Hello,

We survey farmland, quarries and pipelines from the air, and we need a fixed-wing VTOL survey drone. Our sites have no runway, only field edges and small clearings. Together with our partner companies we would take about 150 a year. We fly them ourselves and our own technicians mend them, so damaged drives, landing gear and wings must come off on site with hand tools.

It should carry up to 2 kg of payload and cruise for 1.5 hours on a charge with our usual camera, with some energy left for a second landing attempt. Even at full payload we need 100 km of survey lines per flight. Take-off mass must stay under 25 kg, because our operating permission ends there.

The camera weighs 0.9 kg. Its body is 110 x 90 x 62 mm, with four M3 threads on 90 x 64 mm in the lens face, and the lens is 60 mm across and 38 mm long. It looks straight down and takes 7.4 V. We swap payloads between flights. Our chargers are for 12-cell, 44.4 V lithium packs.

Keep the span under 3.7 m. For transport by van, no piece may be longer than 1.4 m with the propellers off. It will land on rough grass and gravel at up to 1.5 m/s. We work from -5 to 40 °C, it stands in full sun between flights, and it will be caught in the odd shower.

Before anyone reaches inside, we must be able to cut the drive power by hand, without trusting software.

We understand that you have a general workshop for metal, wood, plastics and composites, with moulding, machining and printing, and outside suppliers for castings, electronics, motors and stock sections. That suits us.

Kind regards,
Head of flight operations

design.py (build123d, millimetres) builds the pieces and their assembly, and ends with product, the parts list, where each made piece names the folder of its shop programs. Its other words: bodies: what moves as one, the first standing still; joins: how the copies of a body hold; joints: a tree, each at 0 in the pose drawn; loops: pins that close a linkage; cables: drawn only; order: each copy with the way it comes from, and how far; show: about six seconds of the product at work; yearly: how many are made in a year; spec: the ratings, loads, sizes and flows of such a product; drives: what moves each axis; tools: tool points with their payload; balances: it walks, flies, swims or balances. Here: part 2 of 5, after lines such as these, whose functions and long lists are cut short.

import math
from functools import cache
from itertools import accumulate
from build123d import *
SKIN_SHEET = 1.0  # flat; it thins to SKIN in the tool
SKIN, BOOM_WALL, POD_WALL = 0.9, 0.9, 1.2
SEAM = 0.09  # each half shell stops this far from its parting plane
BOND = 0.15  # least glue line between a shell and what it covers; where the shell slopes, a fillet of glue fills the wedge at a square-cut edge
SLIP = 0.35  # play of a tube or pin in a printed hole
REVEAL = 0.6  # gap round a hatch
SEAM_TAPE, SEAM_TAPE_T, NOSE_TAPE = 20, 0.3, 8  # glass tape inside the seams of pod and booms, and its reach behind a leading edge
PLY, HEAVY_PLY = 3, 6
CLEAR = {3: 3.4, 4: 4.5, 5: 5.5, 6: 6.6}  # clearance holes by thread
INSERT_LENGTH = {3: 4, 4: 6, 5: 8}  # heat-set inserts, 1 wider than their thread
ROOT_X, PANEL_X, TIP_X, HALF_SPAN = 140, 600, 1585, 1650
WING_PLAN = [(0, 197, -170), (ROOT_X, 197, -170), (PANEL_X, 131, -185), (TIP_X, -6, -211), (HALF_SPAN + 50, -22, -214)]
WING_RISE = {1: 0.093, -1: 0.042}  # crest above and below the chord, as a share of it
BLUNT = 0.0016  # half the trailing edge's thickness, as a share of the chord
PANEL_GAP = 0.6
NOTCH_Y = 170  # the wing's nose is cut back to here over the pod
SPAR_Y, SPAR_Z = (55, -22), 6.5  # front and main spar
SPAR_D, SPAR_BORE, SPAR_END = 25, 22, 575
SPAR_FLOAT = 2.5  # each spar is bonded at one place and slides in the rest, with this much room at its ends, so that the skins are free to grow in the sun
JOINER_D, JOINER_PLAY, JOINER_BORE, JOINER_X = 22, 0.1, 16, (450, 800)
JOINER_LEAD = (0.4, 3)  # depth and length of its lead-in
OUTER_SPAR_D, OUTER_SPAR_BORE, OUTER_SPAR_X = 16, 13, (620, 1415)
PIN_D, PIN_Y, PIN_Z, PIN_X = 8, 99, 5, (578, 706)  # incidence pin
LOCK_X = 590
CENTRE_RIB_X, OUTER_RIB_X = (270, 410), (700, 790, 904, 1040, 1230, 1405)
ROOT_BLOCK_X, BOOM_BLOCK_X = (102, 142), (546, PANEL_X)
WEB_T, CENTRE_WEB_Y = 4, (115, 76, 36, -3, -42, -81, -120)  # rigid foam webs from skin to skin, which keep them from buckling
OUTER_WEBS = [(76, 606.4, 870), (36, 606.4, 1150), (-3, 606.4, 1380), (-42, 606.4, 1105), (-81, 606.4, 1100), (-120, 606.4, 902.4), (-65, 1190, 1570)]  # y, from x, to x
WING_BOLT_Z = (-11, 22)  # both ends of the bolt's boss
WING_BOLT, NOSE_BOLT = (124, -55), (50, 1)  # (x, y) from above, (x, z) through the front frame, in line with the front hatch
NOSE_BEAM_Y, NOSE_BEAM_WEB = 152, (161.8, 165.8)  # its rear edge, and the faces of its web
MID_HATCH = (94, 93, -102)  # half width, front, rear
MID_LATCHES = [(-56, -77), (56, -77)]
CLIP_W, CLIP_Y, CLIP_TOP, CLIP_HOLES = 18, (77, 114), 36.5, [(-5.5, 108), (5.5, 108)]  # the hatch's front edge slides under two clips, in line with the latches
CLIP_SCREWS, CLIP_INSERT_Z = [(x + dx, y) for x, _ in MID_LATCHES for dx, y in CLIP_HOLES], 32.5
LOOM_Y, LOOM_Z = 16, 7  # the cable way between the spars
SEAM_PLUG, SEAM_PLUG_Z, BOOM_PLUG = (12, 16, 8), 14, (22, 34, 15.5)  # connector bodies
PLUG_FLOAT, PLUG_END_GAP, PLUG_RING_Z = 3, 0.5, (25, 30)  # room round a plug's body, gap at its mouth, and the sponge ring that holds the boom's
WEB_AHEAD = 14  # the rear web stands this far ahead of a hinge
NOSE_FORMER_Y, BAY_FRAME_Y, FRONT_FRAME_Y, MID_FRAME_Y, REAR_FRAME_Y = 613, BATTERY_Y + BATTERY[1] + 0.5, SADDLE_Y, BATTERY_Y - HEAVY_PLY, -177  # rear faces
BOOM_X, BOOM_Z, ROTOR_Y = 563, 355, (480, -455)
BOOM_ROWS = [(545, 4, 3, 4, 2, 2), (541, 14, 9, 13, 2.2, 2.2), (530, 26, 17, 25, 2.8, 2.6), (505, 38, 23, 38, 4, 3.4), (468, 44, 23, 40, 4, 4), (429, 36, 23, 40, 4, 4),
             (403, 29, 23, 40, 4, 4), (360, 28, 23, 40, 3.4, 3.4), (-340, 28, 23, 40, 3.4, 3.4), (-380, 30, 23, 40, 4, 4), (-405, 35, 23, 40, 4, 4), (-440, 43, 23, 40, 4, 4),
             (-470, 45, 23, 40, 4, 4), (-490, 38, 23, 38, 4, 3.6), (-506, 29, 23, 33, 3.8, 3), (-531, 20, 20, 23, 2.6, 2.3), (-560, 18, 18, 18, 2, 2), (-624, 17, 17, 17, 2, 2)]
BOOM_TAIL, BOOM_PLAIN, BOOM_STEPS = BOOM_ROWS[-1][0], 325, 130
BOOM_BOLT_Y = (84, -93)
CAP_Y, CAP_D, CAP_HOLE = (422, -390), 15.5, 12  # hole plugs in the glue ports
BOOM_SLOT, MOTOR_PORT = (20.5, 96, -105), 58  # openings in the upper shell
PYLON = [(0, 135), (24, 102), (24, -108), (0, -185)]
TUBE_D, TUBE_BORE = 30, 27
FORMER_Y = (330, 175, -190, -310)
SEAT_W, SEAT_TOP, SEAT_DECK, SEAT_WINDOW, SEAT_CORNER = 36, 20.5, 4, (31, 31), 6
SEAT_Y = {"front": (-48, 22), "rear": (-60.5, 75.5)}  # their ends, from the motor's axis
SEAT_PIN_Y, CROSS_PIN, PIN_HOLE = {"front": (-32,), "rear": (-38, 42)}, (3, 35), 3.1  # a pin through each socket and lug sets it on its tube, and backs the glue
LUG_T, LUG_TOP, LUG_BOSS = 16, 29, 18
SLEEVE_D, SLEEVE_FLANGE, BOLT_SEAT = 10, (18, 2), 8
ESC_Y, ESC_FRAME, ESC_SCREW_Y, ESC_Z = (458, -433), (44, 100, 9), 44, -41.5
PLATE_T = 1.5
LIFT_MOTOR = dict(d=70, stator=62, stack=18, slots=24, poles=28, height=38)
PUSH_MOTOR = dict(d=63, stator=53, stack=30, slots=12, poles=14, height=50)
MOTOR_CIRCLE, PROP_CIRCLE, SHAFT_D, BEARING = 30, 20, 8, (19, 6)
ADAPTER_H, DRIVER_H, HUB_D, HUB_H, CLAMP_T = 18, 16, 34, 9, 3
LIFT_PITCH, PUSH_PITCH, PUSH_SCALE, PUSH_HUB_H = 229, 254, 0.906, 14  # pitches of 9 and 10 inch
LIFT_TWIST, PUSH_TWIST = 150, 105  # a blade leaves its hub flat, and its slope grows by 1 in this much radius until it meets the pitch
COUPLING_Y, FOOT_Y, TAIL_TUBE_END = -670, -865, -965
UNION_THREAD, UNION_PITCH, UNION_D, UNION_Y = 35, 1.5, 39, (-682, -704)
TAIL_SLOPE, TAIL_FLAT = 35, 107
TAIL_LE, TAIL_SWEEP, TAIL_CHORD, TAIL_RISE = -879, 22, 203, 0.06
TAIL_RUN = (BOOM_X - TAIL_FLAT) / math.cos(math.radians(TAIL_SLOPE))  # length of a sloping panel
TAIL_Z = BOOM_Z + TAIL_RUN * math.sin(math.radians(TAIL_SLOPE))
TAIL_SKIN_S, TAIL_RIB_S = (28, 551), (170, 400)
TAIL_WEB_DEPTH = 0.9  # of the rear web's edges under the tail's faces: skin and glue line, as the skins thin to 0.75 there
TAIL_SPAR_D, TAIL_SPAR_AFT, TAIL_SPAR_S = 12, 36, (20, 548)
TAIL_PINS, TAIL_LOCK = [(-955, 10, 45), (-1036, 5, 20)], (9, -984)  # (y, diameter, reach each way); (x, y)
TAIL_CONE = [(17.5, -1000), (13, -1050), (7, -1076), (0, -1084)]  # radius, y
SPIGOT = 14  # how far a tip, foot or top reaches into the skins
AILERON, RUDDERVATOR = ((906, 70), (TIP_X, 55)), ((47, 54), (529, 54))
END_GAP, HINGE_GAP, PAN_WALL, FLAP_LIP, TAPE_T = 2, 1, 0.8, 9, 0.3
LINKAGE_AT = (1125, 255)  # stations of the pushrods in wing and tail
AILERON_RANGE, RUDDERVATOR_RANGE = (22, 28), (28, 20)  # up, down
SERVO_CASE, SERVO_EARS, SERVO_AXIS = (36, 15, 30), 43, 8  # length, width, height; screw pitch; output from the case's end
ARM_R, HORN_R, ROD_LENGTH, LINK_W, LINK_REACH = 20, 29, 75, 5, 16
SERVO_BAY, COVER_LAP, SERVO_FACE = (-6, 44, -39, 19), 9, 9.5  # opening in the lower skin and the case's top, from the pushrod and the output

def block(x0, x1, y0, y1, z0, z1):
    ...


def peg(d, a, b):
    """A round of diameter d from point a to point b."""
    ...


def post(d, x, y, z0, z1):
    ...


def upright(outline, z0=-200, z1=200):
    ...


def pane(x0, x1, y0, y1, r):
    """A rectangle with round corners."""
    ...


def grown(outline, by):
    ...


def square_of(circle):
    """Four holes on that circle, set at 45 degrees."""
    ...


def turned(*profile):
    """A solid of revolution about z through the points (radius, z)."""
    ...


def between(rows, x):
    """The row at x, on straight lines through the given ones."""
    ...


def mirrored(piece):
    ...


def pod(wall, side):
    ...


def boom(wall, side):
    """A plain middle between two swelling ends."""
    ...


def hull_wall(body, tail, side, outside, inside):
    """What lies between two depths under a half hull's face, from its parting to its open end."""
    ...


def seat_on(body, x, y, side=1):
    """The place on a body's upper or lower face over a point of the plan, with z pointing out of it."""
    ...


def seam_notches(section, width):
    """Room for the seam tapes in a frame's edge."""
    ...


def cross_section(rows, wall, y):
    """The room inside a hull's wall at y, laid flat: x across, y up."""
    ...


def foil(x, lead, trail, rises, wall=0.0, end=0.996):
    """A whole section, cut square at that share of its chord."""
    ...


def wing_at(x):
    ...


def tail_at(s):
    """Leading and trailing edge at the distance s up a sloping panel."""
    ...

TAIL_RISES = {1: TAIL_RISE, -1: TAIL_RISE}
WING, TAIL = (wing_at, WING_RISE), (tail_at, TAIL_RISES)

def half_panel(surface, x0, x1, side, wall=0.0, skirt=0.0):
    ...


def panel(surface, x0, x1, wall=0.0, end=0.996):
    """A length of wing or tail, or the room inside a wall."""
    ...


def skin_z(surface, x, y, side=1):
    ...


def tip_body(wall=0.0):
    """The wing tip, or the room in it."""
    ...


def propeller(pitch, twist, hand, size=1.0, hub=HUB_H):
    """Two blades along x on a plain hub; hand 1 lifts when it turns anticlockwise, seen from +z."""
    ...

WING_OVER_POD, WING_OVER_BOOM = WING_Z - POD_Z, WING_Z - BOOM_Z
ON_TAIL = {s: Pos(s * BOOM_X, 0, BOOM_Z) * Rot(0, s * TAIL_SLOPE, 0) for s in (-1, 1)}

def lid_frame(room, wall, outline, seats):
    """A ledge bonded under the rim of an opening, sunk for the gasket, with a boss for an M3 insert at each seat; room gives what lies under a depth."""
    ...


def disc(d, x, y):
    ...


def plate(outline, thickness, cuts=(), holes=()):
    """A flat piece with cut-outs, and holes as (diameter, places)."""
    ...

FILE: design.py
# ---------------------------------------------------------------- control surfaces
class Flap:
    """The right aileron or the left ruddervator, in the coordinates of its wing or tail panel."""

    def __init__(self, surface, ends, linkage_at, travel):
        plan, rises = surface
        self.surface, self.ends, self.travel = surface, ends, travel
        self.trail, heel = ([Vector(x, plan(x)[1], skin_z(surface, x, plan(x)[1], side)) for x, _ in ends] for side in (1, -1))
        self.line = [p + Vector(0, chord, (2 * rises[1] - BLUNT) * chord) for p, (_, chord) in zip(self.trail, ends)]  # on the top skin
        self.along = (self.line[1] - self.line[0]).normalized()
        self.top = Plane(self.line[0], x_dir=self.along, z_dir=self.along.cross(self.line[0] - self.trail[0]))
        self.bottom = Plane(heel[0], z_dir=Vector(0, 1, BLUNT - 2 * rises[-1]).cross(heel[1] - heel[0]))
        # On the hinge axis, in the plane of the pushrod: x along the hinge, y ahead, z up
        on_axis = self.line[0] + self.along * ((linkage_at - ends[0][0]) / self.along.X) - self.top.z_dir * (SKIN_SHEET + TAPE_T / 2)
        self.link = Plane(on_axis, x_dir=self.along, z_dir=Vector(0, 0, 1) - self.along * self.along.Z).location
        # The servo lies on its cover, along the lower skin
        front, middle, rear = (self.belly(ROD_LENGTH + y) for y in (SERVO_BAY[3] + COVER_LAP, -10, SERVO_BAY[2] - COVER_LAP))
        tilt = math.atan2(front - rear, SERVO_BAY[3] - SERVO_BAY[2] + 2 * COVER_LAP)
        z = middle + 10 * math.tan(tilt) + SERVO_CASE[1] / 2 - 0.2
        self.output = Vector(0, math.sqrt(ROD_LENGTH ** 2 - (z - ARM_R + HORN_R) ** 2), z)
        self.bay = self.link * Pos(self.output) * Rot(math.degrees(tilt), 0, 0)
        self.rod = self.link * Pos(0, 0, -HORN_R) * Rot(math.degrees(math.atan2(z - ARM_R + HORN_R, self.output.Y)), 0, 0)

    def belly(self, y):
        """The lower skin's z, at y ahead of the hinge."""
        p = (self.link * Pos(20, y, 0)).position
        return skin_z(self.surface, p.X, p.Y, -1) - p.Z

    def servo_angle(self, angle):
        """The servo's angle for that angle of the surface; both count trailing edge down."""
        to_horn = Vector(0, 0, -HORN_R).rotate(Axis.X, angle) - self.output
        corner = math.acos((ARM_R ** 2 + to_horn.length ** 2 - ROD_LENGTH ** 2) / (2 * ARM_R * to_horn.length))
        return math.degrees(math.atan2(to_horn.Y, -to_horn.Z) + corner)

    def hinge_y(self, x):
        return between([(p.X, p.Y) for p in self.line], x)[0]

    def cut_out(self, open_end=0):
        """What the skins lose, seen from above."""
        (x0, _), (x1, _) = self.ends
        x1 += open_end
        with BuildSketch() as cut:
            Polygon((x0, self.hinge_y(x0) - 120), (x1, self.hinge_y(x1) - 120), *[(x, self.hinge_y(x) + HINGE_GAP / 2) for x in (x1, x0)], align=None)
            fillet(cut.vertices(), 1.6)
        return cut.face()

    def bay_opening(self):
        x0, x1, y0, y1 = SERVO_BAY
        at, turn = (self.bay * Pos(0, 0, -SERVO_CASE[1] / 2)).position, math.degrees(math.atan2(self.along.Y, self.along.X))
        return Pos(at.X, at.Y) * Rot(0, 0, turn) * pane(x0, x1, y0, y1, 4)

    def cover_screws(self):
        x0, x1, y0, y1 = SERVO_BAY
        return [((x0 + x1) / 2, y0 - COVER_LAP / 2), ((x0 + x1) / 2, y1 + COVER_LAP / 2)]

    def skin_holes(self):
        places = [(self.bay * Pos(x, y, -SERVO_CASE[1] / 2)).position for x, y in self.cover_screws()]
        return [(p.X, p.Y, 4) for p in places]

    def local(self, wall):
        """The panel round the servo, or the room in it, in the servo's coordinates."""
        x = self.link.position.X
        return self.bay.inverse() * panel(self.surface, x - 40, x + 80, wall, 0.9)

    def insert_seats(self):
        return [Pos(x, y, seat_on(self.local(SKIN + BOND), x, y, -1).position.Z) * Rot(180, 0, 0) for x, y in self.cover_screws()]

    def wedge(self, inset, top):
        """The pan's outside or inside, up to z = top, in the coordinates of the top skin."""
        (x0, _), (x1, _) = self.ends
        draft = math.tan(math.radians(8))
        ends = [Plane(self.line[k] + Vector(way * END_GAP, 0, 0), z_dir=Vector(-way, 0, 0) - self.top.z_dir * draft) for k, way in ((0, 1), (1, -1))]
        with BuildPart() as body:
            add(block(-50, x1 - x0 + 50, -150, 0, -40, top))
            for face in (Plane((0, -FLAP_LIP, 0), z_dir=(0, 1, -draft)), *(Plane(self.top.location.inverse() * p.location) for p in (self.bottom, *ends))):
                split(bisect_by=face.offset(-inset), keep=Keep.BOTTOM)
        return body.part

    def pan(self):
        with BuildPart() as pan:
            add(self.wedge(0, -SKIN_SHEET - 0.12))
            add(self.wedge(PAN_WALL, 0), mode=Mode.SUBTRACT)
        return pan.part

    def outline(self, front, rear=None):
        """A strip along the hinge, from front to rear of it or to the trailing edge."""
        flat = lambda p: self.top.to_local_coords(p)
        corners = []
        for k, way in ((0, 1), (1, -1)):
            a, b = (flat(p[k] + (p[1 - k] - p[k]).normalized() * END_GAP) for p in (self.line, self.trail))
            corners.append([a + (b - a) * (y / b.Y) for y in (front, b.Y if rear is None else rear)][::way])
        return Face(Wire.make_polygon([(p.X, p.Y) for pair in corners for p in pair]))

    def skin(self):
        return plate(self.outline(-HINGE_GAP / 2), SKIN_SHEET)

    def tape(self):
        return plate(self.outline(WEB_AHEAD - 2, 1 - FLAP_LIP), TAPE_T)

    def web_place(self):
        """The rear web's rear face: x along the hinge, y up, z aft."""
        x = self.ends[0][0]
        return Plane((x, self.hinge_y(x) + WEB_AHEAD, 0), x_dir=(self.along.X, self.along.Y, 0), z_dir=(self.along.Y, -self.along.X, 0)).location

    def web(self):
        length = (self.line[1] - self.line[0]).length
        marks = [(s, (self.web_place() * Pos(s, 0, 0)).position) for s in (0.3, length - 0.8)]
        depth = SKIN + BOND if self.surface is WING else TAIL_WEB_DEPTH
        corners = [(s, skin_z(self.surface, p.X, p.Y, side) - side * depth) for side in (-1, 1) for s, p in marks[::-side]]
        middle = [(s, (skin_z(self.surface, p.X, p.Y) + skin_z(self.surface, p.X, p.Y, -1)) / 2) for s, p in marks]
        holes = [(s, between(middle, s)[0]) for s in range(40, int(length) - 20, 45)]
        return plate(Face(Wire.make_polygon(corners)), PLY, holes=[(6, holes)])

    def ahead_of_web(self, x):
        return self.hinge_y(x) + WEB_AHEAD + PLY + 0.2

    def horn(self):
        """In the coordinates of the pushrod's plane, shifted to the middle of its blade."""
        under = Plane(self.link.inverse() * self.bottom.location)
        z = lambda y: under.origin.Z - ((5 - under.origin.X) * under.z_dir.X + (y - under.origin.Y) * under.z_dir.Y) / under.z_dir.Z - 0.1
        with BuildPart() as horn:
            with BuildSketch(Plane.YZ):
                Polygon((-15, z(-15)), (-40, z(-40)), (-40, z(-40) - 1.6), (-15, z(-15) - 1.6), align=None)
            extrude(amount=8, both=True)
            with BuildSketch(Plane.YZ):
                Polygon((-15, z(-15) - 0.5), (-36, z(-36) - 0.5), (-2, -HORN_R - 3.9), (2, -HORN_R + 3.9), align=None)
                with Locations((0, -HORN_R)):
                    Circle(4.5)
                    Circle(2, mode=Mode.SUBTRACT)
            extrude(amount=2.5, both=True)
        return horn.part

    def hardpoint(self):
        """Fills the pan over the horn, and passes its load to the top skin"""
        room = Pos(-LINK_W - HEAVY_PLY / 2, 0, 0) * self.link.inverse() * self.top.location * self.wedge(PAN_WALL + 1.2 * BOND, -SKIN_SHEET - BOND)
        section = (room & block(-HEAVY_PLY / 2, 0, -38, 0, -50, 50)).faces().sort_by(Axis.X)[0]
        with BuildPart() as filler:
            extrude(section.fillet_2d(1, section.vertices()), HEAVY_PLY, dir=(1, 0, 0))
        return filler.part

    def servo_cover(self):
        """The servo is screwed to two posts on it."""
        (x0, x1, y0, y1), (length, width, height) = SERVO_BAY, SERVO_CASE
        floor, middle = -width / 2, SERVO_AXIS - length / 2
        with BuildPart() as cover:
            add(upright(pane(x0 - COVER_LAP, x1 + COVER_LAP, y0 - COVER_LAP, y1 + COVER_LAP, 8), floor - 1.5, floor + 4))
            add(self.local(-0.05), mode=Mode.SUBTRACT)
            add(upright(pane(x0 + 1, x1 - 1, y0 + 1, y1 - 1, 3), floor, 0), mode=Mode.SUBTRACT)
            for way in (-1, 1):
                add(block(SERVO_FACE + 9, SERVO_FACE + 20, middle + way * (length / 2 + 0.2), middle + way * (length / 2 + 7.5), floor - 1, 5))
                add(peg(2.3, (SERVO_FACE, middle + way * SERVO_EARS / 2, 0), (SERVO_FACE + 21, middle + way * SERVO_EARS / 2, 0)), mode=Mode.SUBTRACT)
            add(upright(pane(-4, 7, -17, 17, 3)), mode=Mode.SUBTRACT)
            add([post(CLEAR[3], x, y, -20, 0) for x, y in self.cover_screws()], mode=Mode.SUBTRACT)
        return cover.part

    def servo_frame(self):
        x0, x1, y0, y1 = SERVO_BAY
        with BuildPart() as frame:
            add(upright(pane(x0 - COVER_LAP, x1 + COVER_LAP, y0 - COVER_LAP, y1 + COVER_LAP, 8), -12, 0))
            add(self.local(SKIN + BOND + 1.5), mode=Mode.SUBTRACT)
            add([post(8, x, y, -12, 0.5) for x, y in self.cover_screws()])
            add(self.local(SKIN + BOND), mode=Mode.INTERSECT)
            add([upright(pane(x0, x1, y0, y1, 4)), *(post(4, x, y, -20, 5) for x, y in self.cover_screws())], mode=Mode.SUBTRACT)
        return frame.part


aileron = Flap(WING, AILERON, LINKAGE_AT[0], AILERON_RANGE)
ruddervator = Flap(TAIL, RUDDERVATOR, LINKAGE_AT[1], RUDDERVATOR_RANGE)


def make_right_aileron_pan():
    return aileron.pan()


def make_left_aileron_pan():
    return mirrored(aileron.pan())


def make_right_aileron_servo_cover():
    return aileron.servo_cover()


def make_left_aileron_servo_cover():
    return mirrored(aileron.servo_cover())


def make_right_aileron_servo_frame():
    return aileron.servo_frame()


def make_left_aileron_servo_frame():
    return mirrored(aileron.servo_frame())


def make_aileron_skin():
    return aileron.skin()


def make_aileron_hinge_tape():
    return aileron.tape()


def make_aileron_web():
    return aileron.web()


def make_aileron_hardpoint():
    return aileron.hardpoint()


def make_aileron_horn():
    return aileron.horn()


def make_left_ruddervator_pan():
    return ruddervator.pan()


def make_right_ruddervator_pan():
    return mirrored(ruddervator.pan())


def make_left_ruddervator_servo_cover():
    return ruddervator.servo_cover()


def make_right_ruddervator_servo_cover():
    return mirrored(ruddervator.servo_cover())


def make_left_ruddervator_servo_frame():
    return ruddervator.servo_frame()


def make_right_ruddervator_servo_frame():
    return mirrored(ruddervator.servo_frame())


def make_ruddervator_skin():
    return ruddervator.skin()


def make_ruddervator_hinge_tape():
    return ruddervator.tape()


def make_ruddervator_web():
    return ruddervator.web()


def make_ruddervator_hardpoint():
    return ruddervator.hardpoint()


def make_ruddervator_horn():
    return ruddervator.horn()


# ---------------------------------------------------------------- centre wing
def skin(surface, x0, x1, side, openings, holes):
    with BuildPart() as shell:
        add(half_panel(surface, x0, x1, side))
        add(half_panel(surface, x0 - 3, x1 + 3, side, SKIN, 4), mode=Mode.SUBTRACT)
        add([*(upright(o) for o in openings), *(post(d, x, y, -50, 50) for x, y, d in holes)], mode=Mode.SUBTRACT)
    return shell.part


def mid_hatch_outline():
    half, front, rear = MID_HATCH
    return pane(-half, half, rear, front, 6)


def centre_openings(side):
    notch = pane(-ROOT_X, ROOT_X, NOTCH_Y, 230, 3.5)
    if side > 0:
        return [notch, grown(mid_hatch_outline(), REVEAL)]
    w, d, _ = (v / 2 + 0.3 for v in BOOM_PLUG)
    return [notch, pane(-88, 88, -96, 88, 10), *(pane(s * BOOM_X - w, s * BOOM_X + w, LOOM_Y - d, LOOM_Y + d, 3.5) for s in (-1, 1))]


def centre_holes(side):
    right = [(*WING_BOLT, 16), *((BOOM_X, y, 13 if side > 0 else 18) for y in BOOM_BOLT_Y), *([(LOCK_X, SPAR_Y[1], 9)] if side > 0 else [])]
    return [(s * x, y, d) for x, y, d in right for s in (-1, 1)] + [(x, y, 4) for x, y in CLIP_SCREWS if side > 0]


CENTRE_SKIN_X, OUTER_SKIN_X = (-PANEL_X + 0.1, PANEL_X - 0.1), (PANEL_X + PANEL_GAP, TIP_X - 0.15)


def make_centre_wing_upper_skin():
    return skin(WING, *CENTRE_SKIN_X, 1, centre_openings(1), centre_holes(1))


def make_centre_wing_lower_skin():
    return skin(WING, *CENTRE_SKIN_X, -1, centre_openings(-1), centre_holes(-1))


@cache
def mid_latch_seats():
    return [seat_on(half_panel(WING, -110, 110, 1), x, y) for x, y in MID_LATCHES]


def under_crest(depth):
    return half_panel(WING, -110 - depth, 110 + depth, 1, depth, 4)


def make_centre_hatch_frame():
    with BuildPart() as frame:
        add(lid_frame(under_crest, SKIN, mid_hatch_outline(), mid_latch_seats()))
        add(block(0.5 - ROOT_BLOCK_X[0], ROOT_BLOCK_X[0] - 0.5, -200, 200, 0, 50), mode=Mode.INTERSECT)
        for x, _ in MID_LATCHES:
            add(upright(pane(x - 10, x + 10, MID_HATCH[1] + 4, CLIP_Y[1], 3), CLIP_INSERT_Z - 6, 50) & under_crest(SKIN + BOND))
        add([post(d, x, y, low, 50) for x, y in CLIP_SCREWS for d, low in ((4, 0), (4.6, CLIP_INSERT_Z))], mode=Mode.SUBTRACT)
    return frame.part


def make_hatch_clip():
    """About x = 0; its free end has a lead-in."""
    rear, front = CLIP_Y
    with BuildPart() as clip:
        add(upright(pane(-CLIP_W / 2, CLIP_W / 2, rear, front, 3), CLIP_TOP - 5, CLIP_TOP))
        fillet(clip.edges().group_by(Axis.Z)[-1], 0.4)
        add(half_panel(WING, -CLIP_W, CLIP_W, 1, -0.05, 4), mode=Mode.SUBTRACT)
        with BuildSketch(Plane.YZ):
            Polygon((rear, CLIP_TOP - 1.2), (rear, CLIP_TOP - 2.4), (rear + 10, CLIP_TOP - 2.4), align=None)
        extrude(amount=CLIP_W, both=True, mode=Mode.SUBTRACT)
        with Locations(*((x, y, CLIP_TOP) for x, y in CLIP_HOLES)):
            Hole(CLEAR[3] / 2)
    return clip.part


def make_centre_hatch():
    half, front, rear = MID_HATCH
    with BuildPart() as hatch:
        add(half_panel(WING, -110, 110, 1))
        add(Pos(0, 0, -WING_OVER_POD) * pod(0, 1) & block(-100, 100, rear - 5, -60, 8, 50))  # the tip of the hump
        under = half_panel(WING, -112, 112, 1, SKIN, 4)
        ribs = [block(x - 0.6, x + 0.6, rear + 9, front - 9, 0, 50) for x in (-80, -30, 30, 80)]
        add(under.cut(*ribs), mode=Mode.SUBTRACT)
        add(half_panel(WING, -114, 114, 1, SKIN + 4, 8), mode=Mode.SUBTRACT)
        add(upright(mid_hatch_outline()), mode=Mode.INTERSECT)
        add([at * post(CLEAR[3], 0, 0, -4, 3) for at in mid_latch_seats()], mode=Mode.SUBTRACT)
    return hatch.part


def make_hump():
    """Carries the pod's rear deck on over the wing."""
    trail, down, wall, rim = WING_PLAN[0][2], Pos(0, 0, -WING_OVER_POD), 1.4, 0.9
    over_wing = Plane((0, trail, skin_z(WING, 0, trail) + SEAM + BOND + rim), z_dir=(0, BLUNT - 2 * WING_RISE[1], 1))
    with BuildPart() as hump:
        add(down * pod(0, 1))
        add(block(-130, 130, trail + 0.2, MID_HATCH[2] - REVEAL, 0, 50), mode=Mode.INTERSECT)
        split(bisect_by=over_wing)
        extrude(hump.faces().filter_by(over_wing)[0], rim, dir=(0, 0, -1))
        add(down * pod(wall, 1) & block(-130, 130, trail + 0.2 + wall, MID_HATCH[2] - 10, -5, 50), mode=Mode.SUBTRACT)
    return hump.part


def along_span(d, y, z, x0, x1):
    return peg(d, (x0, y, z), (x1, y, z))


def wing_cup(x0, x1):
    """A length of rib, open toward the centre: a rim under the skins and a web at its outer end."""
    return panel(WING, x0, x1, SKIN + BOND, 0.9) - panel(WING, x0 - 1, x1 - 2.5, SKIN + BOND + 1.5, 0.86)


@cache
def make_right_root_block():
    (x0, x1), (x, y) = ROOT_BLOCK_X, WING_BOLT
    with BuildPart() as part:
        add(wing_cup(x0, x1))
        add(panel(WING, x0, x1 - 1, SKIN + BOND + 0.7, 0.86) & block(0, 200, NOTCH_Y - 4, 200, -50, 50))
        add(block(0, 200, NOTCH_Y - 0.2, 300, -50, 50), mode=Mode.SUBTRACT)
        add([along_span(SPAR_D + 4, spar, SPAR_Z, x0 + 10, x1) for spar in SPAR_Y])
        add([post(14, x, y, *WING_BOLT_Z), block(x, x1, y - 1, y + 1, -7, 18)])
        add([along_span(SPAR_D + SLIP, spar, SPAR_Z, x0, x1) for spar in SPAR_Y], mode=Mode.SUBTRACT)
        add([along_span(d, hole, z, x0, x1 + 1) for d, hole, z in ((26, LOOM_Y, LOOM_Z), (26, 100, 9), (22, 135, 8), (12, -88, 4))], mode=Mode.SUBTRACT)
        add(post(CLEAR[5], x, y, -30, 30), mode=Mode.SUBTRACT)
    return part.part


def make_left_root_block():
    return mirrored(make_right_root_block())


SLEEVE_Z = LUG_TOP + SLEEVE_FLANGE[1] - WING_OVER_BOOM  # the top of a sleeve's flange, from the chord plane
LOCK_SCREW = 25
LOCK_Z = SPAR_Z - JOINER_D / 2 + 0.2 + LOCK_SCREW  # its tip ends in the joiner's lower wall


@cache
def make_right_boom_block():
    (x0, x1), main = BOOM_BLOCK_X, SPAR_Y[1]
    w, d, _ = (v / 2 + 0.1 for v in BOOM_PLUG)
    with BuildPart() as part:
        add(wing_cup(x0, x1))
        for boss, x, y, low in [*((17, BOOM_X, y, 0) for y in BOOM_BOLT_Y), (13, LOCK_X, main, SPAR_Z + 9)]:
            add(post(boss, x, y, low, 50) & panel(WING, x0, x1 - 1, SKIN + BOND + 0.7, 0.86))
        for bolt, spar in zip(BOOM_BOLT_Y, SPAR_Y):  # a web from each bolt to its spar
            add(block(BOOM_X - 1.5, BOOM_X + 1.5, bolt, spar, -50, 50) & panel(WING, x0, x1 - 1, SKIN + BOND + 0.7, 0.86))
        add([post(17, BOOM_X, y, SLEEVE_Z, 0) for y in BOOM_BOLT_Y] + [block(BOOM_X, x1, y - 1, y + 1, -5, 13) for y in BOOM_BOLT_Y])
        add([along_span(SPAR_D + 4, spar, SPAR_Z, x0, x1) for spar in SPAR_Y] + [along_span(PIN_D + 5, PIN_Y, PIN_Z, PIN_X[0], x1)])
        add([along_span(SPAR_D + SLIP, spar, SPAR_Z, x0, SPAR_END + SPAR_FLOAT) for spar in SPAR_Y], mode=Mode.SUBTRACT)
        add([along_span(JOINER_D + SLIP, spar, SPAR_Z, x0, x1) for spar in SPAR_Y] + [along_span(PIN_D + SLIP, PIN_Y, PIN_Z, PIN_X[0], x1)], mode=Mode.SUBTRACT)
        add([post(SLEEVE_D + SLIP, BOOM_X, y, -50, 50) for y in BOOM_BOLT_Y] + [post(CLEAR[4], LOCK_X, main, SPAR_Z, 50)], mode=Mode.SUBTRACT)
        add([post(13, BOOM_X, y, BOLT_SEAT, 50) for y in BOOM_BOLT_Y] + [post(9, LOCK_X, main, LOCK_Z, 50)], mode=Mode.SUBTRACT)
        add(upright(pane(BOOM_X - w, BOOM_X + w, LOOM_Y - d, LOOM_Y + d, 3.3), -50, 0), mode=Mode.SUBTRACT)
        add([seam_plug_window(x1 - 5, x1), along_span(16, -58, 6, x1 - 5, x1)], mode=Mode.SUBTRACT)
    return part.part


def seam_plug_window(x0, x1, play=0.1):
    _, w, h = (v / 2 + play for v in SEAM_PLUG)
    return block(x0, x1, LOOM_Y - w, LOOM_Y + w, SEAM_PLUG_Z - h, SEAM_PLUG_Z + h)


def make_left_boom_block():
    return mirrored(make_right_boom_block())


def make_bolt_sleeve():
    """Takes the boom bolt's preload off the block."""
    (flange_d, flange_t), r, top = SLEEVE_FLANGE, SLEEVE_D / 2, BOLT_SEAT - SLEEVE_Z
    return turned((CLEAR[6] / 2, -flange_t), (flange_d / 2, -flange_t), (flange_d / 2, 0), (r, 0), (r, top - 0.5), (r - 0.5, top), (CLEAR[6] / 2, top))


def lap_z(y):
    """Where a web and a rib are halved into each other."""
    return 8 if y > -60 else 5


def rib(surface, x, holes, rear=None, thickness=PLY, window=None, webs=()):
    """A plywood rib about x = 0, with the holes (diameter, y, z), slots from above for the webs, and lightening holes in what they leave."""
    plan, rises = surface
    lead, trail = plan(x + thickness / 2)
    rear = trail + 0.11 * (lead - trail) if rear is None else rear
    holes, y = list(holes), lead - 12
    taken = holes + ([(26, LOOM_Y, 0)] if window else []) + [(WEB_T - 2, web, 0) for web in webs]
    while y > rear + 10:
        top, low = (skin_z(surface, x + thickness / 2, y, side) for side in (1, -1))
        d = math.floor(min(top - low - 2 * (SKIN + BOND) - 10, 24 if webs else 50))
        if d >= 6 and lead - y > d / 2 + 18 and y - rear > d / 2 + 6 and all(abs(y - other) > (d + size) / 2 + 6 for size, other, _ in taken):
            holes.append((d, y, round((top + low) / 2, 1)))
            taken.append(holes[-1])
        y -= 1
    with BuildPart() as part:
        extrude(Face(foil(-thickness / 2, lead, trail, rises, SKIN + BOND, 0.9)), thickness, dir=(1, 0, 0))
        if not window:
            add(block(-5, 5, lead - NOSE_TAPE - 1.5, lead + 5, -30, 30), mode=Mode.SUBTRACT)
        add([block(-5, 5, rear, trail, -50, 50), *(along_span(d, y, z, -5, 5) for d, y, z in holes), *([window] if window else [])], mode=Mode.SUBTRACT)
        add([block(-5, 5, y - WEB_T / 2 - 0.1, y + WEB_T / 2 + 0.1, lap_z(y), 50) for y in webs], mode=Mode.SUBTRACT)
    return part.part


def skin_web(y, x0, x1, ribs, holes=()):
    """Flat, with x along the span and y up; it drops into the ribs from above. Holes are (x, z, diameter)."""
    depth = lambda x, side: side * min(side * skin_z(WING, x, y + dy, side) for dy in (-WEB_T / 2, WEB_T / 2)) - side * (SKIN + 0.8 * BOND)
    upper, lower = ([(x, depth(x, side)) for x in (x0 + (x1 - x0) * k / 8 for k in range(9))] for side in (1, -1))
    with BuildSketch() as outline:
        with BuildLine():
            Spline(*lower)
            Line(lower[-1], upper[-1])
            Spline(*upper[::-1])
            Line(upper[0], lower[0])
        make_face()
    slots = [pane(x - PLY / 2 - 0.1, x + PLY / 2 + 0.1, -50, lap_z(y) + 0.3, 0.5) for x in ribs if x0 < x < x1]
    return plate(outline.face(), WEB_T, [*slots, *(disc(d, x, z) for x, z, d in holes)])


CENTRE_WEB_X = (ROOT_BLOCK_X[1] + 0.2, BOOM_BLOCK_X[0] - 0.2)


def centre_web(k):
    return skin_web(CENTRE_WEB_Y[k], *CENTRE_WEB_X, CENTRE_RIB_X)


def make_centre_web_1():
    return centre_web(0)


def make_centre_web_2():
    return centre_web(1)


def make_centre_web_3():
    return centre_web(2)


def make_centre_web_4():
    return centre_web(3)


def make_centre_web_5():
    return centre_web(4)


def make_centre_web_6():
    return centre_web(5)


def make_centre_web_7():
    return centre_web(6)


def centre_rib(k):
    return rib(WING, CENTRE_RIB_X[k], [(24, LOOM_Y, LOOM_Z), *((SPAR_D + 0.2, y, SPAR_Z) for y in SPAR_Y)], webs=CENTRE_WEB_Y)


def make_inner_centre_rib():
    return centre_rib(0)


def make_outer_centre_rib():
    return centre_rib(1)


def make_nose_beam():
    """Closes the wing behind its notch and takes the two nose bolts; its web runs on into both root blocks."""
    half, wall, (x, z) = ROOT_BLOCK_X[0] - 0.1, SKIN + BOND, NOSE_BOLT
    with BuildPart() as beam:
        add(panel(WING, -half, half, wall, 0.86))
        add(panel(WING, -half - 1, half + 1, wall + 1.9, 0.8), mode=Mode.SUBTRACT)
        add(block(-half, half, NOSE_BEAM_Y, NOTCH_Y - 0.2, -50, 50), mode=Mode.INTERSECT)
        add(panel(WING, 2 - ROOT_X, ROOT_X - 2, wall + 1.5 + BOND, 0.8) & block(-ROOT_X, ROOT_X, *NOSE_BEAM_WEB, -50, 50))
        add([peg(13, (s * x, NOTCH_Y - 14, z), (s * x, FRONT_FRAME_Y, z)) for s in (-1, 1)])
        add([peg(d, (at, NOSE_BEAM_Y, high), (at, FRONT_FRAME_Y, high)) for d, at, high in ((6, -x, z), (6, x, z), (18, -18, 7), (18, 18, 7))], mode=Mode.SUBTRACT)
    return beam.part


# ---------------------------------------------------------------- outer wings
def outer_cuts(side):
    return [aileron.cut_out(open_end=10), *([aileron.bay_opening()] if side < 0 else [])], aileron.skin_holes() if side < 0 else []


def make_right_wing_upper_skin():
    return skin(WING, *OUTER_SKIN_X, 1, *outer_cuts(1))


def make_right_wing_lower_skin():
    return skin(WING, *OUTER_SKIN_X, -1, *outer_cuts(-1))


def make_left_wing_upper_skin():
    return mirrored(make_right_wing_upper_skin())


def make_left_wing_lower_skin():
    return mirrored(make_right_wing_lower_skin())


PANEL_RIB_X = PANEL_X + 0.2 + HEAVY_PLY / 2


def make_panel_root_rib():
    holes = [(JOINER_D + 0.2, SPAR_Y[1], SPAR_Z), (PIN_D + 0.2, PIN_Y, PIN_Z)]
    return rib(WING, PANEL_RIB_X, holes, thickness=HEAVY_PLY, window=seam_plug_window(-5, 5, PLUG_FLOAT))


def wing_rib(k):
    x = OUTER_RIB_X[k]
    holes = [((JOINER_D if x < JOINER_X[1] else OUTER_SPAR_D) + 0.2, SPAR_Y[1], SPAR_Z)]
    holes += [(PIN_D + 0.2, PIN_Y, PIN_Z)] * (x < PIN_X[1]) + [(16, LOOM_Y, 9)] * (x < LINKAGE_AT[0])
    return rib(WING, x, holes, aileron.ahead_of_web(x - PLY / 2) if x > AILERON[0][0] else None, webs=[y for y, x0, x1 in OUTER_WEBS if x0 < x < x1])


def make_wing_rib_1():
    return wing_rib(0)


def make_wing_rib_2():
    return wing_rib(1)


def make_wing_rib_3():
    return wing_rib(2)


def make_wing_rib_4():
    return wing_rib(3)


def make_wing_rib_5():
    return wing_rib(4)


def make_wing_rib_6():
    return wing_rib(5)


SERVO_LEAD_AT = (1085, 12)  # (x, z) where the aileron's lead passes the web ahead of the spar


def wing_web(k):
    y, x0, x1 = OUTER_WEBS[k]
    return skin_web(y, x0, x1, OUTER_RIB_X, [(*SERVO_LEAD_AT, 10)] if SPAR_Y[1] < y < LOOM_Y else [])


def make_wing_web_1():
    return wing_web(0)


def make_wing_web_2():
    return wing_web(1)


def make_wing_web_3():
    return wing_web(2)


def make_wing_web_4():
    return wing_web(3)


def make_wing_web_5():
    return wing_web(4)


def make_wing_web_6():
    return wing_web(5)


def make_wing_web_7():
    return wing_web(6)


def spigot(flap, x0, x1, wall=0.0):
    """The part of a tip, foot or top that is bonded between the skins, or the room in it."""
    rear = max(flap.ahead_of_web(x) for x in (x0, x1)) + wall
    return panel(flap.surface, x0, x1, SKIN + BOND + wall, 0.8) & block(x0, x1, rear, flap.surface[0](x1)[0] - 3 * wall, -50, 50)


@cache
def make_right_wing_tip():
    with BuildPart() as tip:
        add(tip_body())
        add(tip_body(1.2), mode=Mode.SUBTRACT)
        with BuildSketch(Plane.YZ.offset(TIP_X - SPIGOT)):
            add(Plane.YZ.offset(TIP_X).to_local_coords(Face(foil(TIP_X, *wing_at(TIP_X), WING_RISE, SKIN + BOND, 0.8))))
            add(pane(aileron.ahead_of_web(TIP_X - SPIGOT), 0, -30, 30, 1), mode=Mode.INTERSECT)
            add(pane(aileron.ahead_of_web(TIP_X - SPIGOT) + 3, -30, -3, 11, 5), mode=Mode.SUBTRACT)
        extrude(amount=SPIGOT + 1, dir=(1, 0, 0))
        add([along_span(12, y, 4, TIP_X - 1, TIP_X + 5) for y in (-50, -80, -110)], mode=Mode.SUBTRACT)
    return tip.part


def make_left_wing_tip():
    return mirrored(make_right_wing_tip())


def make_wing_joiner():
    """Along x from 0, ground to slide in the main spar, with the lock screw's thread through both walls."""
    r, bore, length, (lead, run) = (JOINER_D - JOINER_PLAY) / 2, JOINER_BORE / 2, JOINER_X[1] - JOINER_X[0], JOINER_LEAD
    with BuildPart() as joiner:
        with BuildSketch():
            Polygon((0, bore), (length, bore), (length, r), (run, r), (0, r - lead), align=None)
        revolve(axis=Axis.X)
        add(post(4, LOCK_X - JOINER_X[0], 0, -JOINER_D, JOINER_D), mode=Mode.SUBTRACT)
    return joiner.part

# ---------------------------------------------------------------- booms
def boom_cuts(side):
    if side < 0:
        w, length, _ = (v / 2 + 0.15 for v in ESC_FRAME)
        return [pane(-w, w, y - length, y + length, 6.15) for y in ESC_Y], []
    half, front, rear = BOOM_SLOT
    return [pane(-half, half, rear, front, 10), *(disc(MOTOR_PORT, 0, y) for y in ROTOR_Y)], [(0, y, CAP_HOLE) for y in CAP_Y]


def boom_shell(side):
    openings, holes = boom_cuts(side)
    with BuildPart() as shell:
        add(hull_wall(boom, BOOM_TAIL, side, 0, BOOM_WALL))
        add([*(upright(o) for o in openings), *(post(d, x, y, 0, 50) for x, y, d in holes)], mode=Mode.SUBTRACT)
    return shell.part


def make_boom_upper_shell():
    return boom_shell(1)


def make_boom_lower_shell():
    return boom_shell(-1)


BOOM_TAPE = 16  # narrower than the pod's

def make_boom_former():
    section = cross_section(BOOM_ROWS, BOOM_WALL + BOND, FORMER_Y[1])
    return plate(section, PLY, [pane(-13, 13, -33, -19.5, 6), *seam_notches(section, BOOM_TAPE)], [(TUBE_D + 0.2, [(0, 0)])])


def seat_section():
    """The motor seats' extrusion, with y up."""
    with BuildSketch() as section:
        Circle(SEAT_W / 2)
        Rectangle(SEAT_W, SEAT_TOP, align=(Align.CENTER, Align.MIN))
        fillet(section.vertices().group_by(Axis.Y)[-1], SEAT_CORNER)
        Circle(TUBE_D / 2 + 0.1, mode=Mode.SUBTRACT)
    return section.face()


SEAT_RELIEF = 14  # under the end of the motor's shaft
GLUE_PORT = (CAP_Y[1] - ROTOR_Y[1], 13)  # y and diameter, under the rear hole plug


def motor_seat(end):
    """Bonded and pinned on the boom tube; the motor's screws go in through the window below."""
    (y0, y1), (w, length) = SEAT_Y[end], SEAT_WINDOW
    with BuildPart() as seat:
        with BuildSketch(Plane.XZ.offset(-y1)):
            add(seat_section())
        extrude(amount=y1 - y0)
        with BuildSketch(Plane.XY.offset(SEAT_TOP - SEAT_DECK)):
            RectangleRounded(w, length, 5.5)
        extrude(amount=-SEAT_W - 5, mode=Mode.SUBTRACT)
        with Locations((0, 0, SEAT_TOP)):
            Hole(SEAT_RELIEF / 2, SEAT_DECK)
            with Locations(*square_of(MOTOR_CIRCLE)):
                Hole(CLEAR[4] / 2, SEAT_DECK)
        add([along_span(PIN_HOLE, y, 0, -SEAT_W, SEAT_W) for y in SEAT_PIN_Y[end]], mode=Mode.SUBTRACT)
        if GLUE_PORT[0] < y1:
            add(post(GLUE_PORT[1], 0, GLUE_PORT[0], 0, SEAT_TOP), mode=Mode.SUBTRACT)
    return seat.part


def make_front_motor_seat():
    return motor_seat("front")


def make_rear_motor_seat():
    return motor_seat("rear")


def lug_section():
    with BuildSketch() as section:
        Circle(SEAT_W / 2)
        Rectangle(LUG_BOSS, LUG_TOP, align=(Align.CENTER, Align.MIN))
        fillet(section.vertices().filter_by_position(Axis.Y, 5, LUG_TOP - 1), 6)
    return section.face()


def make_boom_lug():
    """Bonded and pinned on the boom tube; takes an M6 bolt from the wing."""
    with BuildPart() as lug:
        with BuildSketch(Plane.XZ):
            add(lug_section())
            Circle(TUBE_D / 2 + 0.1, mode=Mode.SUBTRACT)
        extrude(amount=LUG_T / 2, both=True)
        with Locations((0, 0, LUG_TOP)):
            Hole(3, LUG_TOP)
        add(along_span(PIN_HOLE, 0, 0, -SEAT_W, SEAT_W), mode=Mode.SUBTRACT)
    return lug.part


@cache
def make_right_pylon():
    nose, shoulder, hip, tail = PYLON
    w, d, _ = (v / 2 + PLUG_FLOAT for v in BOOM_PLUG)
    with BuildSketch() as plan:
        Polygon(nose, *[(-x, y) for x, y in (shoulder, hip)], tail, hip, shoulder, align=None)
        for y, r in ((nose[1], 12), (tail[1], 3), (shoulder[1], 40), (hip[1], 80)):
            fillet([v for v in plan.vertices() if abs(v.Y - y) < 0.01], r)
    with BuildPart() as pylon:
        add(upright(plan.face(), 10, WING_OVER_BOOM - 0.5))
        add(upright(grown(plan.face(), -1.5)), mode=Mode.SUBTRACT)
        add(block(-shoulder[0] + 1, shoulder[0] - 1, LOOM_Y - d - 3, LOOM_Y + d + 3, *PLUG_RING_Z))  # collar for the plug's ring and ears
        add(upright(pane(-w, w, LOOM_Y - d, LOOM_Y + d, 3.3 + PLUG_FLOAT)), mode=Mode.SUBTRACT)
        add(boom(-0.15, 1), mode=Mode.SUBTRACT)
        add(Pos(-BOOM_X, 0, WING_OVER_BOOM) * half_panel(WING, BOOM_X - 40, BOOM_X + 35, -1, -0.3, 4), mode=Mode.SUBTRACT)
    return pylon.part


def make_left_pylon():
    return mirrored(make_right_pylon())


def make_plug_ring():
    """Sponge, so that the boom's plug finds its socket by its lead-in."""
    w, d, _ = (v / 2 for v in BOOM_PLUG)
    body = pane(-w, w, -d, d, 3.3)
    return plate(grown(body, PLUG_FLOAT - 0.05), PLUG_RING_Z[1] - PLUG_RING_Z[0], [grown(body, 0.05)])


ESC_SCREWS = [(0, -ESC_SCREW_Y), (0, ESC_SCREW_Y)]


def make_controller_frame():
    w, length, h = ESC_FRAME
    return plate(pane(-w / 2, w / 2, -length / 2, length / 2, 6), h, [pane(-18, 18, -38, 38, 2)], [(4, ESC_SCREWS)])


def make_cooling_plate():
    w, length, _ = ESC_FRAME
    return plate(pane(-w / 2, w / 2, -length / 2, length / 2, 6), PLATE_T, holes=[(CLEAR[3], ESC_SCREWS)])


def make_propeller_clamp():
    return plate(disc(HUB_D - 4, 0, 0), CLAMP_T, holes=[(SHAFT_D + 0.4, [(0, 0)]), (CLEAR[3], square_of(PROP_CIRCLE))])


# ---------------------------------------------------------------- tail coupling: z points aft, from the end of the boom's tube
SHANK_D, COUPLING_BORE, NOSE_D, NOSE_PLAY = TUBE_BORE - 0.2, 20, 25, 0.08
UNION_FACE, UNION_COLLAR, FERRULE_FLANGE = 22, (32, 8), (32.5, 4)
SPIGOT_SHANK, FERRULE_SHANK, FERRULE_NOSE = 30, 35, 10


def make_tail_spigot():
    (collar_d, collar), r, bore = UNION_COLLAR, UNION_THREAD / 2, COUPLING_BORE / 2
    return turned((bore, -SPIGOT_SHANK), (SHANK_D / 2 - 0.6, -SPIGOT_SHANK), (SHANK_D / 2, 0.6 - SPIGOT_SHANK), (SHANK_D / 2, 0), (collar_d / 2, 0), (collar_d / 2, collar),
                  (r, collar + 1.5), (r, UNION_FACE - 1.2), (r - 1.2, UNION_FACE), (NOSE_D / 2 + 0.5, UNION_FACE), (NOSE_D / 2, UNION_FACE - 0.5),
                  (NOSE_D / 2, UNION_FACE - FERRULE_NOSE - 1), (bore, UNION_FACE - FERRULE_NOSE - 1))


def make_tail_ferrule():
    """z = 0 is the face that seats on the spigot."""
    (flange_d, flange), nose, bore = FERRULE_FLANGE, (NOSE_D - NOSE_PLAY) / 2, COUPLING_BORE / 2
    end = flange + FERRULE_SHANK
    return turned((bore, -FERRULE_NOSE), (nose - 0.6, -FERRULE_NOSE), (nose, 0.6 - FERRULE_NOSE), (nose, 0), (flange_d / 2, 0), (flange_d / 2, flange), (SHANK_D / 2, flange),
                  (SHANK_D / 2, end - 0.6), (SHANK_D / 2 - 0.6, end), (bore, end))


UNION_CORD, UNION_GROOVE = 1.5, (TUBE_D + 2.4, 16.5, 18.6)  # the O-ring that drags on the tube and keeps the nut from shaking loose; its groove's diameter and ends
UNION_LENGTH, UNION_RELIEF = UNION_Y[0] - UNION_Y[1], 4
UNION_DEPTH = UNION_Y[0] - COUPLING_Y + UNION_FACE + FERRULE_FLANGE[1]  # from the nut's mouth to its lip


def make_union_nut():
    """Knurled; z = 0 is its mouth."""
    r, thread, lip, (groove, z0, z1) = UNION_D / 2, UNION_THREAD / 2, TUBE_D / 2 + 0.2, UNION_GROOVE
    return turned((thread, 0), (r - 0.6, 0), (r, 0.6), (r, UNION_LENGTH - 2), (r - 2, UNION_LENGTH), (lip, UNION_LENGTH), (lip, z1), (groove / 2, z1), (groove / 2, z0), (lip, z0),
                  (lip, UNION_DEPTH), (thread + 0.2, UNION_DEPTH), (thread + 0.2, UNION_DEPTH - UNION_RELIEF), (thread, UNION_DEPTH - UNION_RELIEF))


# ---------------------------------------------------------------- tail
TAIL_SKIN_X = (TAIL_SKIN_S[0] + 0.15, TAIL_SKIN_S[1] - 0.15)
TAIL_CABLE_Y = -985


def tail_cuts(side):
    return [ruddervator.cut_out(), *([ruddervator.bay_opening()] if side < 0 else [])], ruddervator.skin_holes() if side < 0 else []


def make_left_tail_upper_skin():
    return skin(TAIL, *TAIL_SKIN_X, 1, *tail_cuts(1))


def make_left_tail_lower_skin():
    return skin(TAIL, *TAIL_SKIN_X, -1, *tail_cuts(-1))


def make_right_tail_upper_skin():
    return mirrored(make_left_tail_upper_skin())


def make_right_tail_lower_skin():
    return mirrored(make_left_tail_lower_skin())


def tail_spar_at(s):
    return Vector(s, tail_at(s)[0] - TAIL_SPAR_AFT, 0)


def make_tail_rib():
    s = TAIL_RIB_S[0]
    return rib(TAIL, s, [(TAIL_SPAR_D + 0.35, tail_spar_at(s).Y, 0), (11, TAIL_CABLE_Y, 0)], ruddervator.ahead_of_web(s - PLY / 2))


@cache
def make_left_tail_foot():
    root, end = TAIL_SKIN_S[0], TAIL_SKIN_S[0] + SPIGOT
    flare = [foil(s, *tail_at(s), {1: TAIL_RISE * fat, -1: TAIL_RISE * fat}) for s, fat in ((2, 1.35), (12, 1.14), (20, 1.03), (root, 1))]
    with BuildPart() as foot:
        with BuildSketch():
            with BuildLine():
                cone = Spline(*[(-r, y) for r, y in TAIL_CONE], tangents=[(0, -1), (1, 0)], tangent_scalars=[1, 1])
                Polyline(cone @ 1, (0, FOOT_Y), (0.8 - TAIL_CONE[0][0], FOOT_Y), (-TAIL_CONE[0][0], FOOT_Y - 2), cone @ 0)
            make_face()
        revolve(axis=Axis.Y)
        add([Solid.make_loft(flare), spigot(ruddervator, root - 1, end)])
        add(spigot(ruddervator, 19, end + 1, 1.5), mode=Mode.SUBTRACT)
        add(peg(TAIL_SPAR_D + 4, tail_spar_at(16), tail_spar_at(end - 1)))
        add(peg(TAIL_SPAR_D + SLIP, tail_spar_at(TAIL_SPAR_S[0] - SPAR_FLOAT), tail_spar_at(end + 5)), mode=Mode.SUBTRACT)
        bore = turned((0, -1), ((TUBE_D + SLIP) / 2, -1), ((TUBE_D + SLIP) / 2, FOOT_Y - TAIL_TUBE_END), (14, FOOT_Y - TAIL_TUBE_END), (14, 150), (9, 190), (0, 200))
        add([Pos(0, FOOT_Y, 0) * Rot(90, 0, 0) * bore, along_span(10, TAIL_CABLE_Y, 0, 0, root)], mode=Mode.SUBTRACT)
    return foot.part


def make_right_tail_foot():
    return mirrored(make_left_tail_foot())


PANEL_UNDER_TOP = Pos(0, 0, -TAIL_Z) * ON_TAIL[-1]
TONGUE_Z, TAIL_LOCK_Z = (-5, 2), 6


def tail_top_body(wall=0.0, inset=0.0):
    """The left half of the flat top, round the bend to the skins."""
    lead, trail = tail_at(TAIL_RUN)
    end, s, mitre = 0.9 if wall else 0.996, TAIL_SKIN_S[1] + inset, TAIL_RISE / math.cos(math.radians(TAIL_SLOPE / 2))
    return Solid.make_loft([PANEL_UNDER_TOP * foil(s, *tail_at(s), TAIL_RISES, wall, end),
                            Pos(-TAIL_FLAT, 0, 0) * Rot(0, -TAIL_SLOPE / 2, 0) * foil(0, lead, trail, {1: mitre, -1: mitre}, wall, end),
                            foil(-0.2 - inset, lead, trail, TAIL_RISES, wall, end)], ruled=True)


@cache
def tail_top():
    end, (_, lock_y) = TAIL_SKIN_S[1], TAIL_LOCK
    posts = [block(-reach - 3, 0, y - d / 2 - 2, y + d / 2 + 2, -20, 20) for y, d, reach in TAIL_PINS] + [block(-20, 0, lock_y - 10, lock_y + 10, -20, 20)]
    with BuildPart() as top:
        add(tail_top_body())
        add(tail_top_body(1.3, 2).cut(*posts), mode=Mode.SUBTRACT)
        add(PANEL_UNDER_TOP * spigot(ruddervator, end - SPIGOT, end + 1))
        aft = tail_spar_at(end).Y - 12
        add(PANEL_UNDER_TOP * peg(TAIL_SPAR_D + SLIP, tail_spar_at(end - SPIGOT - 1), tail_spar_at(TAIL_SPAR_S[1] + 0.1)), mode=Mode.SUBTRACT)
        add([PANEL_UNDER_TOP * along_span(d, aft - y, 0, end - SPIGOT - 1, end + 3.5) for d, y in ((16, 8), (16, 28), (15, 47), (13, 65))], mode=Mode.SUBTRACT)
        add([along_span(d + SLIP, y, 0, -reach - 0.5, 0) for y, d, reach in TAIL_PINS], mode=Mode.SUBTRACT)
    return top.part


def make_left_tail_top():
    x, y = TAIL_LOCK
    with BuildPart() as top:
        add(tail_top())
        add(upright(pane(-5, x + 6, y - 6.5, y + 6.5, 3), *TONGUE_Z))
        add(post(5, x, y, -20, 20), mode=Mode.SUBTRACT)
    return top.part


def make_right_tail_top():
    x, y = TAIL_LOCK
    with BuildPart() as top:
        add(mirrored(tail_top()))
        add([block(0, x + 7, y - 6.8, y + 6.8, TONGUE_Z[0] - 0.4, TONGUE_Z[1] + 0.05), post(CLEAR[4], x, y, 0, 20), post(9, x, y, TAIL_LOCK_Z, 20)], mode=Mode.SUBTRACT)
    return top.part


# ---------------------------------------------------------------- standard parts
def headed(d, length, head, key, top):
    """A screw whose head has the profile (radius, z) and a hexagon socket."""
    with BuildPart() as screw:
        add(turned((0, -length), (0.38 * d, -length), (d / 2, 0.12 * d - length), (d / 2, 0), *head, (0, top)))
        with BuildSketch(Plane.XY.offset(top)):
            RegularPolygon(key / 2, 6, major_radius=False)
        extrude(amount=-0.55 * top, mode=Mode.SUBTRACT)
    return screw.part


@cache
def cap_screw(d, length):
    r, key = {3: (2.75, 2.5), 4: (3.5, 3), 5: (4.25, 4), 6: (5, 5)}[d]
    return headed(d, length, [(r, 0), (r, 0.9 * d), (0.9 * r, d)], key, d)


@cache
def button_screw(d, length):
    return headed(d, length, [(0.95 * d, 0), (0.95 * d, 0.08 * d), (0.86 * d, 0.22 * d), (0.38 * d, 0.55 * d)], {3: 2, 4: 2.5, 5: 3}[d], 0.55 * d)


@cache
def tapping_screw():
    return turned((0, -9.5), (0.3, -9.5), (1.45, -7.2), (1.45, 0), (2.75, 0), (2.75, 1.4), (1.8, 2.4), (0, 2.4))


@cache
def ring(outside, bore, height):
    """Washers, bearings and tubes, standing on z = 0."""
    return turned((bore / 2, 0), (outside / 2, 0), (outside / 2, height), (bore / 2, height))


@cache
def o_ring(bore, cord):
    with BuildPart() as part:
        Torus((bore + cord) / 2, cord / 2)
    return part.part


@cache
def insert(d):
    return turned((d / 2, 0), (d / 2 + 0.5, 0), (d / 2 + 0.5, -INSERT_LENGTH[d]), (d / 2, -INSERT_LENGTH[d]))


@cache
def hexagon(flats, bore, height):
    with BuildPart() as part:
        with BuildSketch():
            RegularPolygon(flats / 2, 6, major_radius=False)
            Circle(bore / 2, mode=Mode.SUBTRACT)
        extrude(amount=height)
    return part.part


@cache
def lock_nut(d):
    flats, threaded, height = {3: (5.5, 2.4, 4), 4: (7, 3.2, 5), 8: (13, 6.8, 9.2)}[d]
    with BuildPart() as nut:
        add([hexagon(flats, d, threaded), ring(0.87 * flats, d, height)])
    return nut.part


@cache
def rod(d, length):
    """From z = 0 down."""
    return turned((0, 0), (d / 2, 0), (d / 2, -length), (0, -length))


@cache
def pointed_rod(d, length, lead):
    """From its chamfered tip at z = 0 down."""
    return turned((0, 0), (d / 2 - lead, 0), (d / 2, -lead), (d / 2, -length), (0, -length))


@cache
def dowel(d, length):
    return turned((0, 0), (0.4 * d, 0), (d / 2, 0.1 * d), (d / 2, length - 0.1 * d), (0.4 * d, length), (0, length))


def boom_tube(y0, y1, pins):
    """From y0 aft along z; its ends are chamfered, and its pin holes drilled in one jig."""
    r, length = TUBE_D / 2, y0 - y1
    with BuildPart() as tube:
        add(turned((TUBE_BORE / 2, 0), (r - 0.5, 0), (r, 1), (r, length - 1), (r - 0.5, length), (TUBE_BORE / 2, length)))
        add([along_span(PIN_HOLE, 0, y0 - y, -TUBE_D, TUBE_D) for y in pins if y1 < y < y0], mode=Mode.SUBTRACT)
    return tube.part


@cache
def case(width, length, height, r=3):
    """The housing of a bought unit, standing on z = 0."""
    with BuildPart() as part:
        with BuildSketch():
            RectangleRounded(width, length, r)
        extrude(amount=height)
        chamfer(part.faces().sort_by(Axis.Z)[-1].edges(), min(1, r / 3))
    return part.part


# ---------------------------------------------------------------- bought motors: z = 0 is the mounting face
BASE_BOSS, BASE_FLANGE, BEARING_TUBE, STACK_Z, AIR_GAP, MAGNET_T, TOOTH = 42, (5, 7), 24, 12, 0.4, 2, 11


def bearing_z(motor):
    return 1.5, motor["height"] - 6 - BEARING[1]


def motor_base(motor):
    (low, high), (z0, z1), seat, r = bearing_z(motor), BASE_FLANGE, BEARING[0] / 2, motor["d"] / 2 - 2
    with BuildPart() as base:
        add(turned((seat, 0), (BASE_BOSS / 2, 0), (BASE_BOSS / 2, z0), (r, z0), (r, z1), (BEARING_TUBE / 2, z1), (BEARING_TUBE / 2, high + BEARING[1]),
                   (seat, high + BEARING[1]), (seat, high), (seat - 1, high), (seat - 1, low + BEARING[1]), (seat, low + BEARING[1])))
        add([post(4, x, y, 0, z1) for x, y in square_of(MOTOR_CIRCLE)], mode=Mode.SUBTRACT)
        with PolarLocations(BASE_BOSS / 2 + 4, 4, 45):
            Cylinder(3, 20, mode=Mode.SUBTRACT)
    return base.part


def tooth_pitch(motor):
    """At the teeth's roots."""
    return (motor["stator"] - 2 * TOOTH + 1) * math.tan(math.pi / motor["slots"])


def motor_stator(motor):
    r, pitch = motor["stator"] / 2, tooth_pitch(motor)
    with BuildPart() as stator:
        with BuildSketch(Plane.XY.offset(STACK_Z)):
            Circle(r - TOOTH)
            with PolarLocations(r - TOOTH / 2 - 1, motor["slots"]):
                Rectangle(TOOTH, 0.55 * pitch)
            with PolarLocations(r - 0.6, motor["slots"]):
                Rectangle(2, 1.6 * math.pi * r / motor["slots"])
            Circle(r, mode=Mode.INTERSECT)
            Circle(BEARING_TUBE / 2, mode=Mode.SUBTRACT)
        extrude(amount=motor["stack"])
    return stator.part


def motor_winding(motor):
    pitch = tooth_pitch(motor)
    with BuildPart() as coil:
        with BuildSketch(Plane.YZ.offset(motor["stator"] / 2 - TOOTH + 0.5)):
            with Locations((0, STACK_Z + motor["stack"] / 2)):
                RectangleRounded(1.08 * pitch, motor["stack"] + 6, 2.4)
                Rectangle(0.55 * pitch, motor["stack"], mode=Mode.SUBTRACT)
        extrude(amount=TOOTH - 2.4)
    with BuildPart() as winding:
        with PolarLocations(0, motor["slots"]):
            add(coil.part)
    return winding.part


def bell_bore(motor):
    return motor["stator"] / 2 + AIR_GAP + MAGNET_T


def motor_magnets(motor):
    r = bell_bore(motor)
    with BuildPart() as magnets:
        with BuildSketch(Plane.XY.offset(STACK_Z)):
            Circle(r)
            Circle(r - MAGNET_T, mode=Mode.SUBTRACT)
            with PolarLocations(r - MAGNET_T, motor["poles"]):
                Rectangle(2 * MAGNET_T - 0.8, 1.2, mode=Mode.SUBTRACT)
        extrude(amount=motor["stack"])
    return magnets.part


def motor_bell(motor, shaft_end):
    """With its shaft, and a ring of cooling windows."""
    r, bore, top, shaft = motor["d"] / 2, bell_bore(motor), motor["height"], SHAFT_D / 2 - 0.02
    with BuildPart() as bell:
        add(turned((0, 0.2), (shaft, 0.2), (shaft, top - 5.95), (5.5, top - 5.95), (5.5, top - 3), (bore - 1, top - 3), (bore, top - 4), (bore, BASE_FLANGE[1] + 1.5),
                   (r, BASE_FLANGE[1] + 1.5), (r, top - 3), (r - 3, top), (SHAFT_D / 2, top), (SHAFT_D / 2, shaft_end - 0.6), (SHAFT_D / 2 - 0.6, shaft_end), (0, shaft_end)))
        with BuildSketch(Plane.XY.offset(top - 3)):
            with PolarLocations(r - 11, 8):
                RectangleRounded(9, 10, 3)
        extrude(amount=3, mode=Mode.SUBTRACT)
    return bell.part


PROP_SEAT = LIFT_MOTOR["height"] + ADAPTER_H
PUSH_SEAT = PUSH_MOTOR["height"] + DRIVER_H
PUSH_WASHER, PUSH_SHAFT = (24, 8.4, 2), 30  # outside, bore, thickness; the shaft beyond the washer
PUSH_NUT_Z = PUSH_SEAT + PUSH_HUB_H + PUSH_WASHER[2]


def lift_bell():
    top = LIFT_MOTOR["height"]
    with BuildPart() as bell:
        add(motor_bell(LIFT_MOTOR, PROP_SEAT + HUB_H + CLAMP_T))
        add(turned((0, top), (17, top), (13, top + 4), (13, PROP_SEAT - 4), (15, PROP_SEAT - 2), (15, PROP_SEAT), (0, PROP_SEAT)))
        add([post(3, x, y, PROP_SEAT - 11, PROP_SEAT) for x, y in square_of(PROP_CIRCLE)], mode=Mode.SUBTRACT)
    return bell.part


def lift_propeller(hand):
    with BuildPart() as prop:
        add(propeller(LIFT_PITCH, LIFT_TWIST, hand))
        add([post(CLEAR[3], x, y, -5, HUB_H + 5) for x, y in square_of(PROP_CIRCLE)], mode=Mode.SUBTRACT)
    return prop.part


def propeller_driver():
    return turned((SHAFT_D / 2, 0), (15, 0), (15, 3), (9, 5), (9, DRIVER_H - 6), (16, DRIVER_H - 4), (16, DRIVER_H), (SHAFT_D / 2, DRIVER_H))
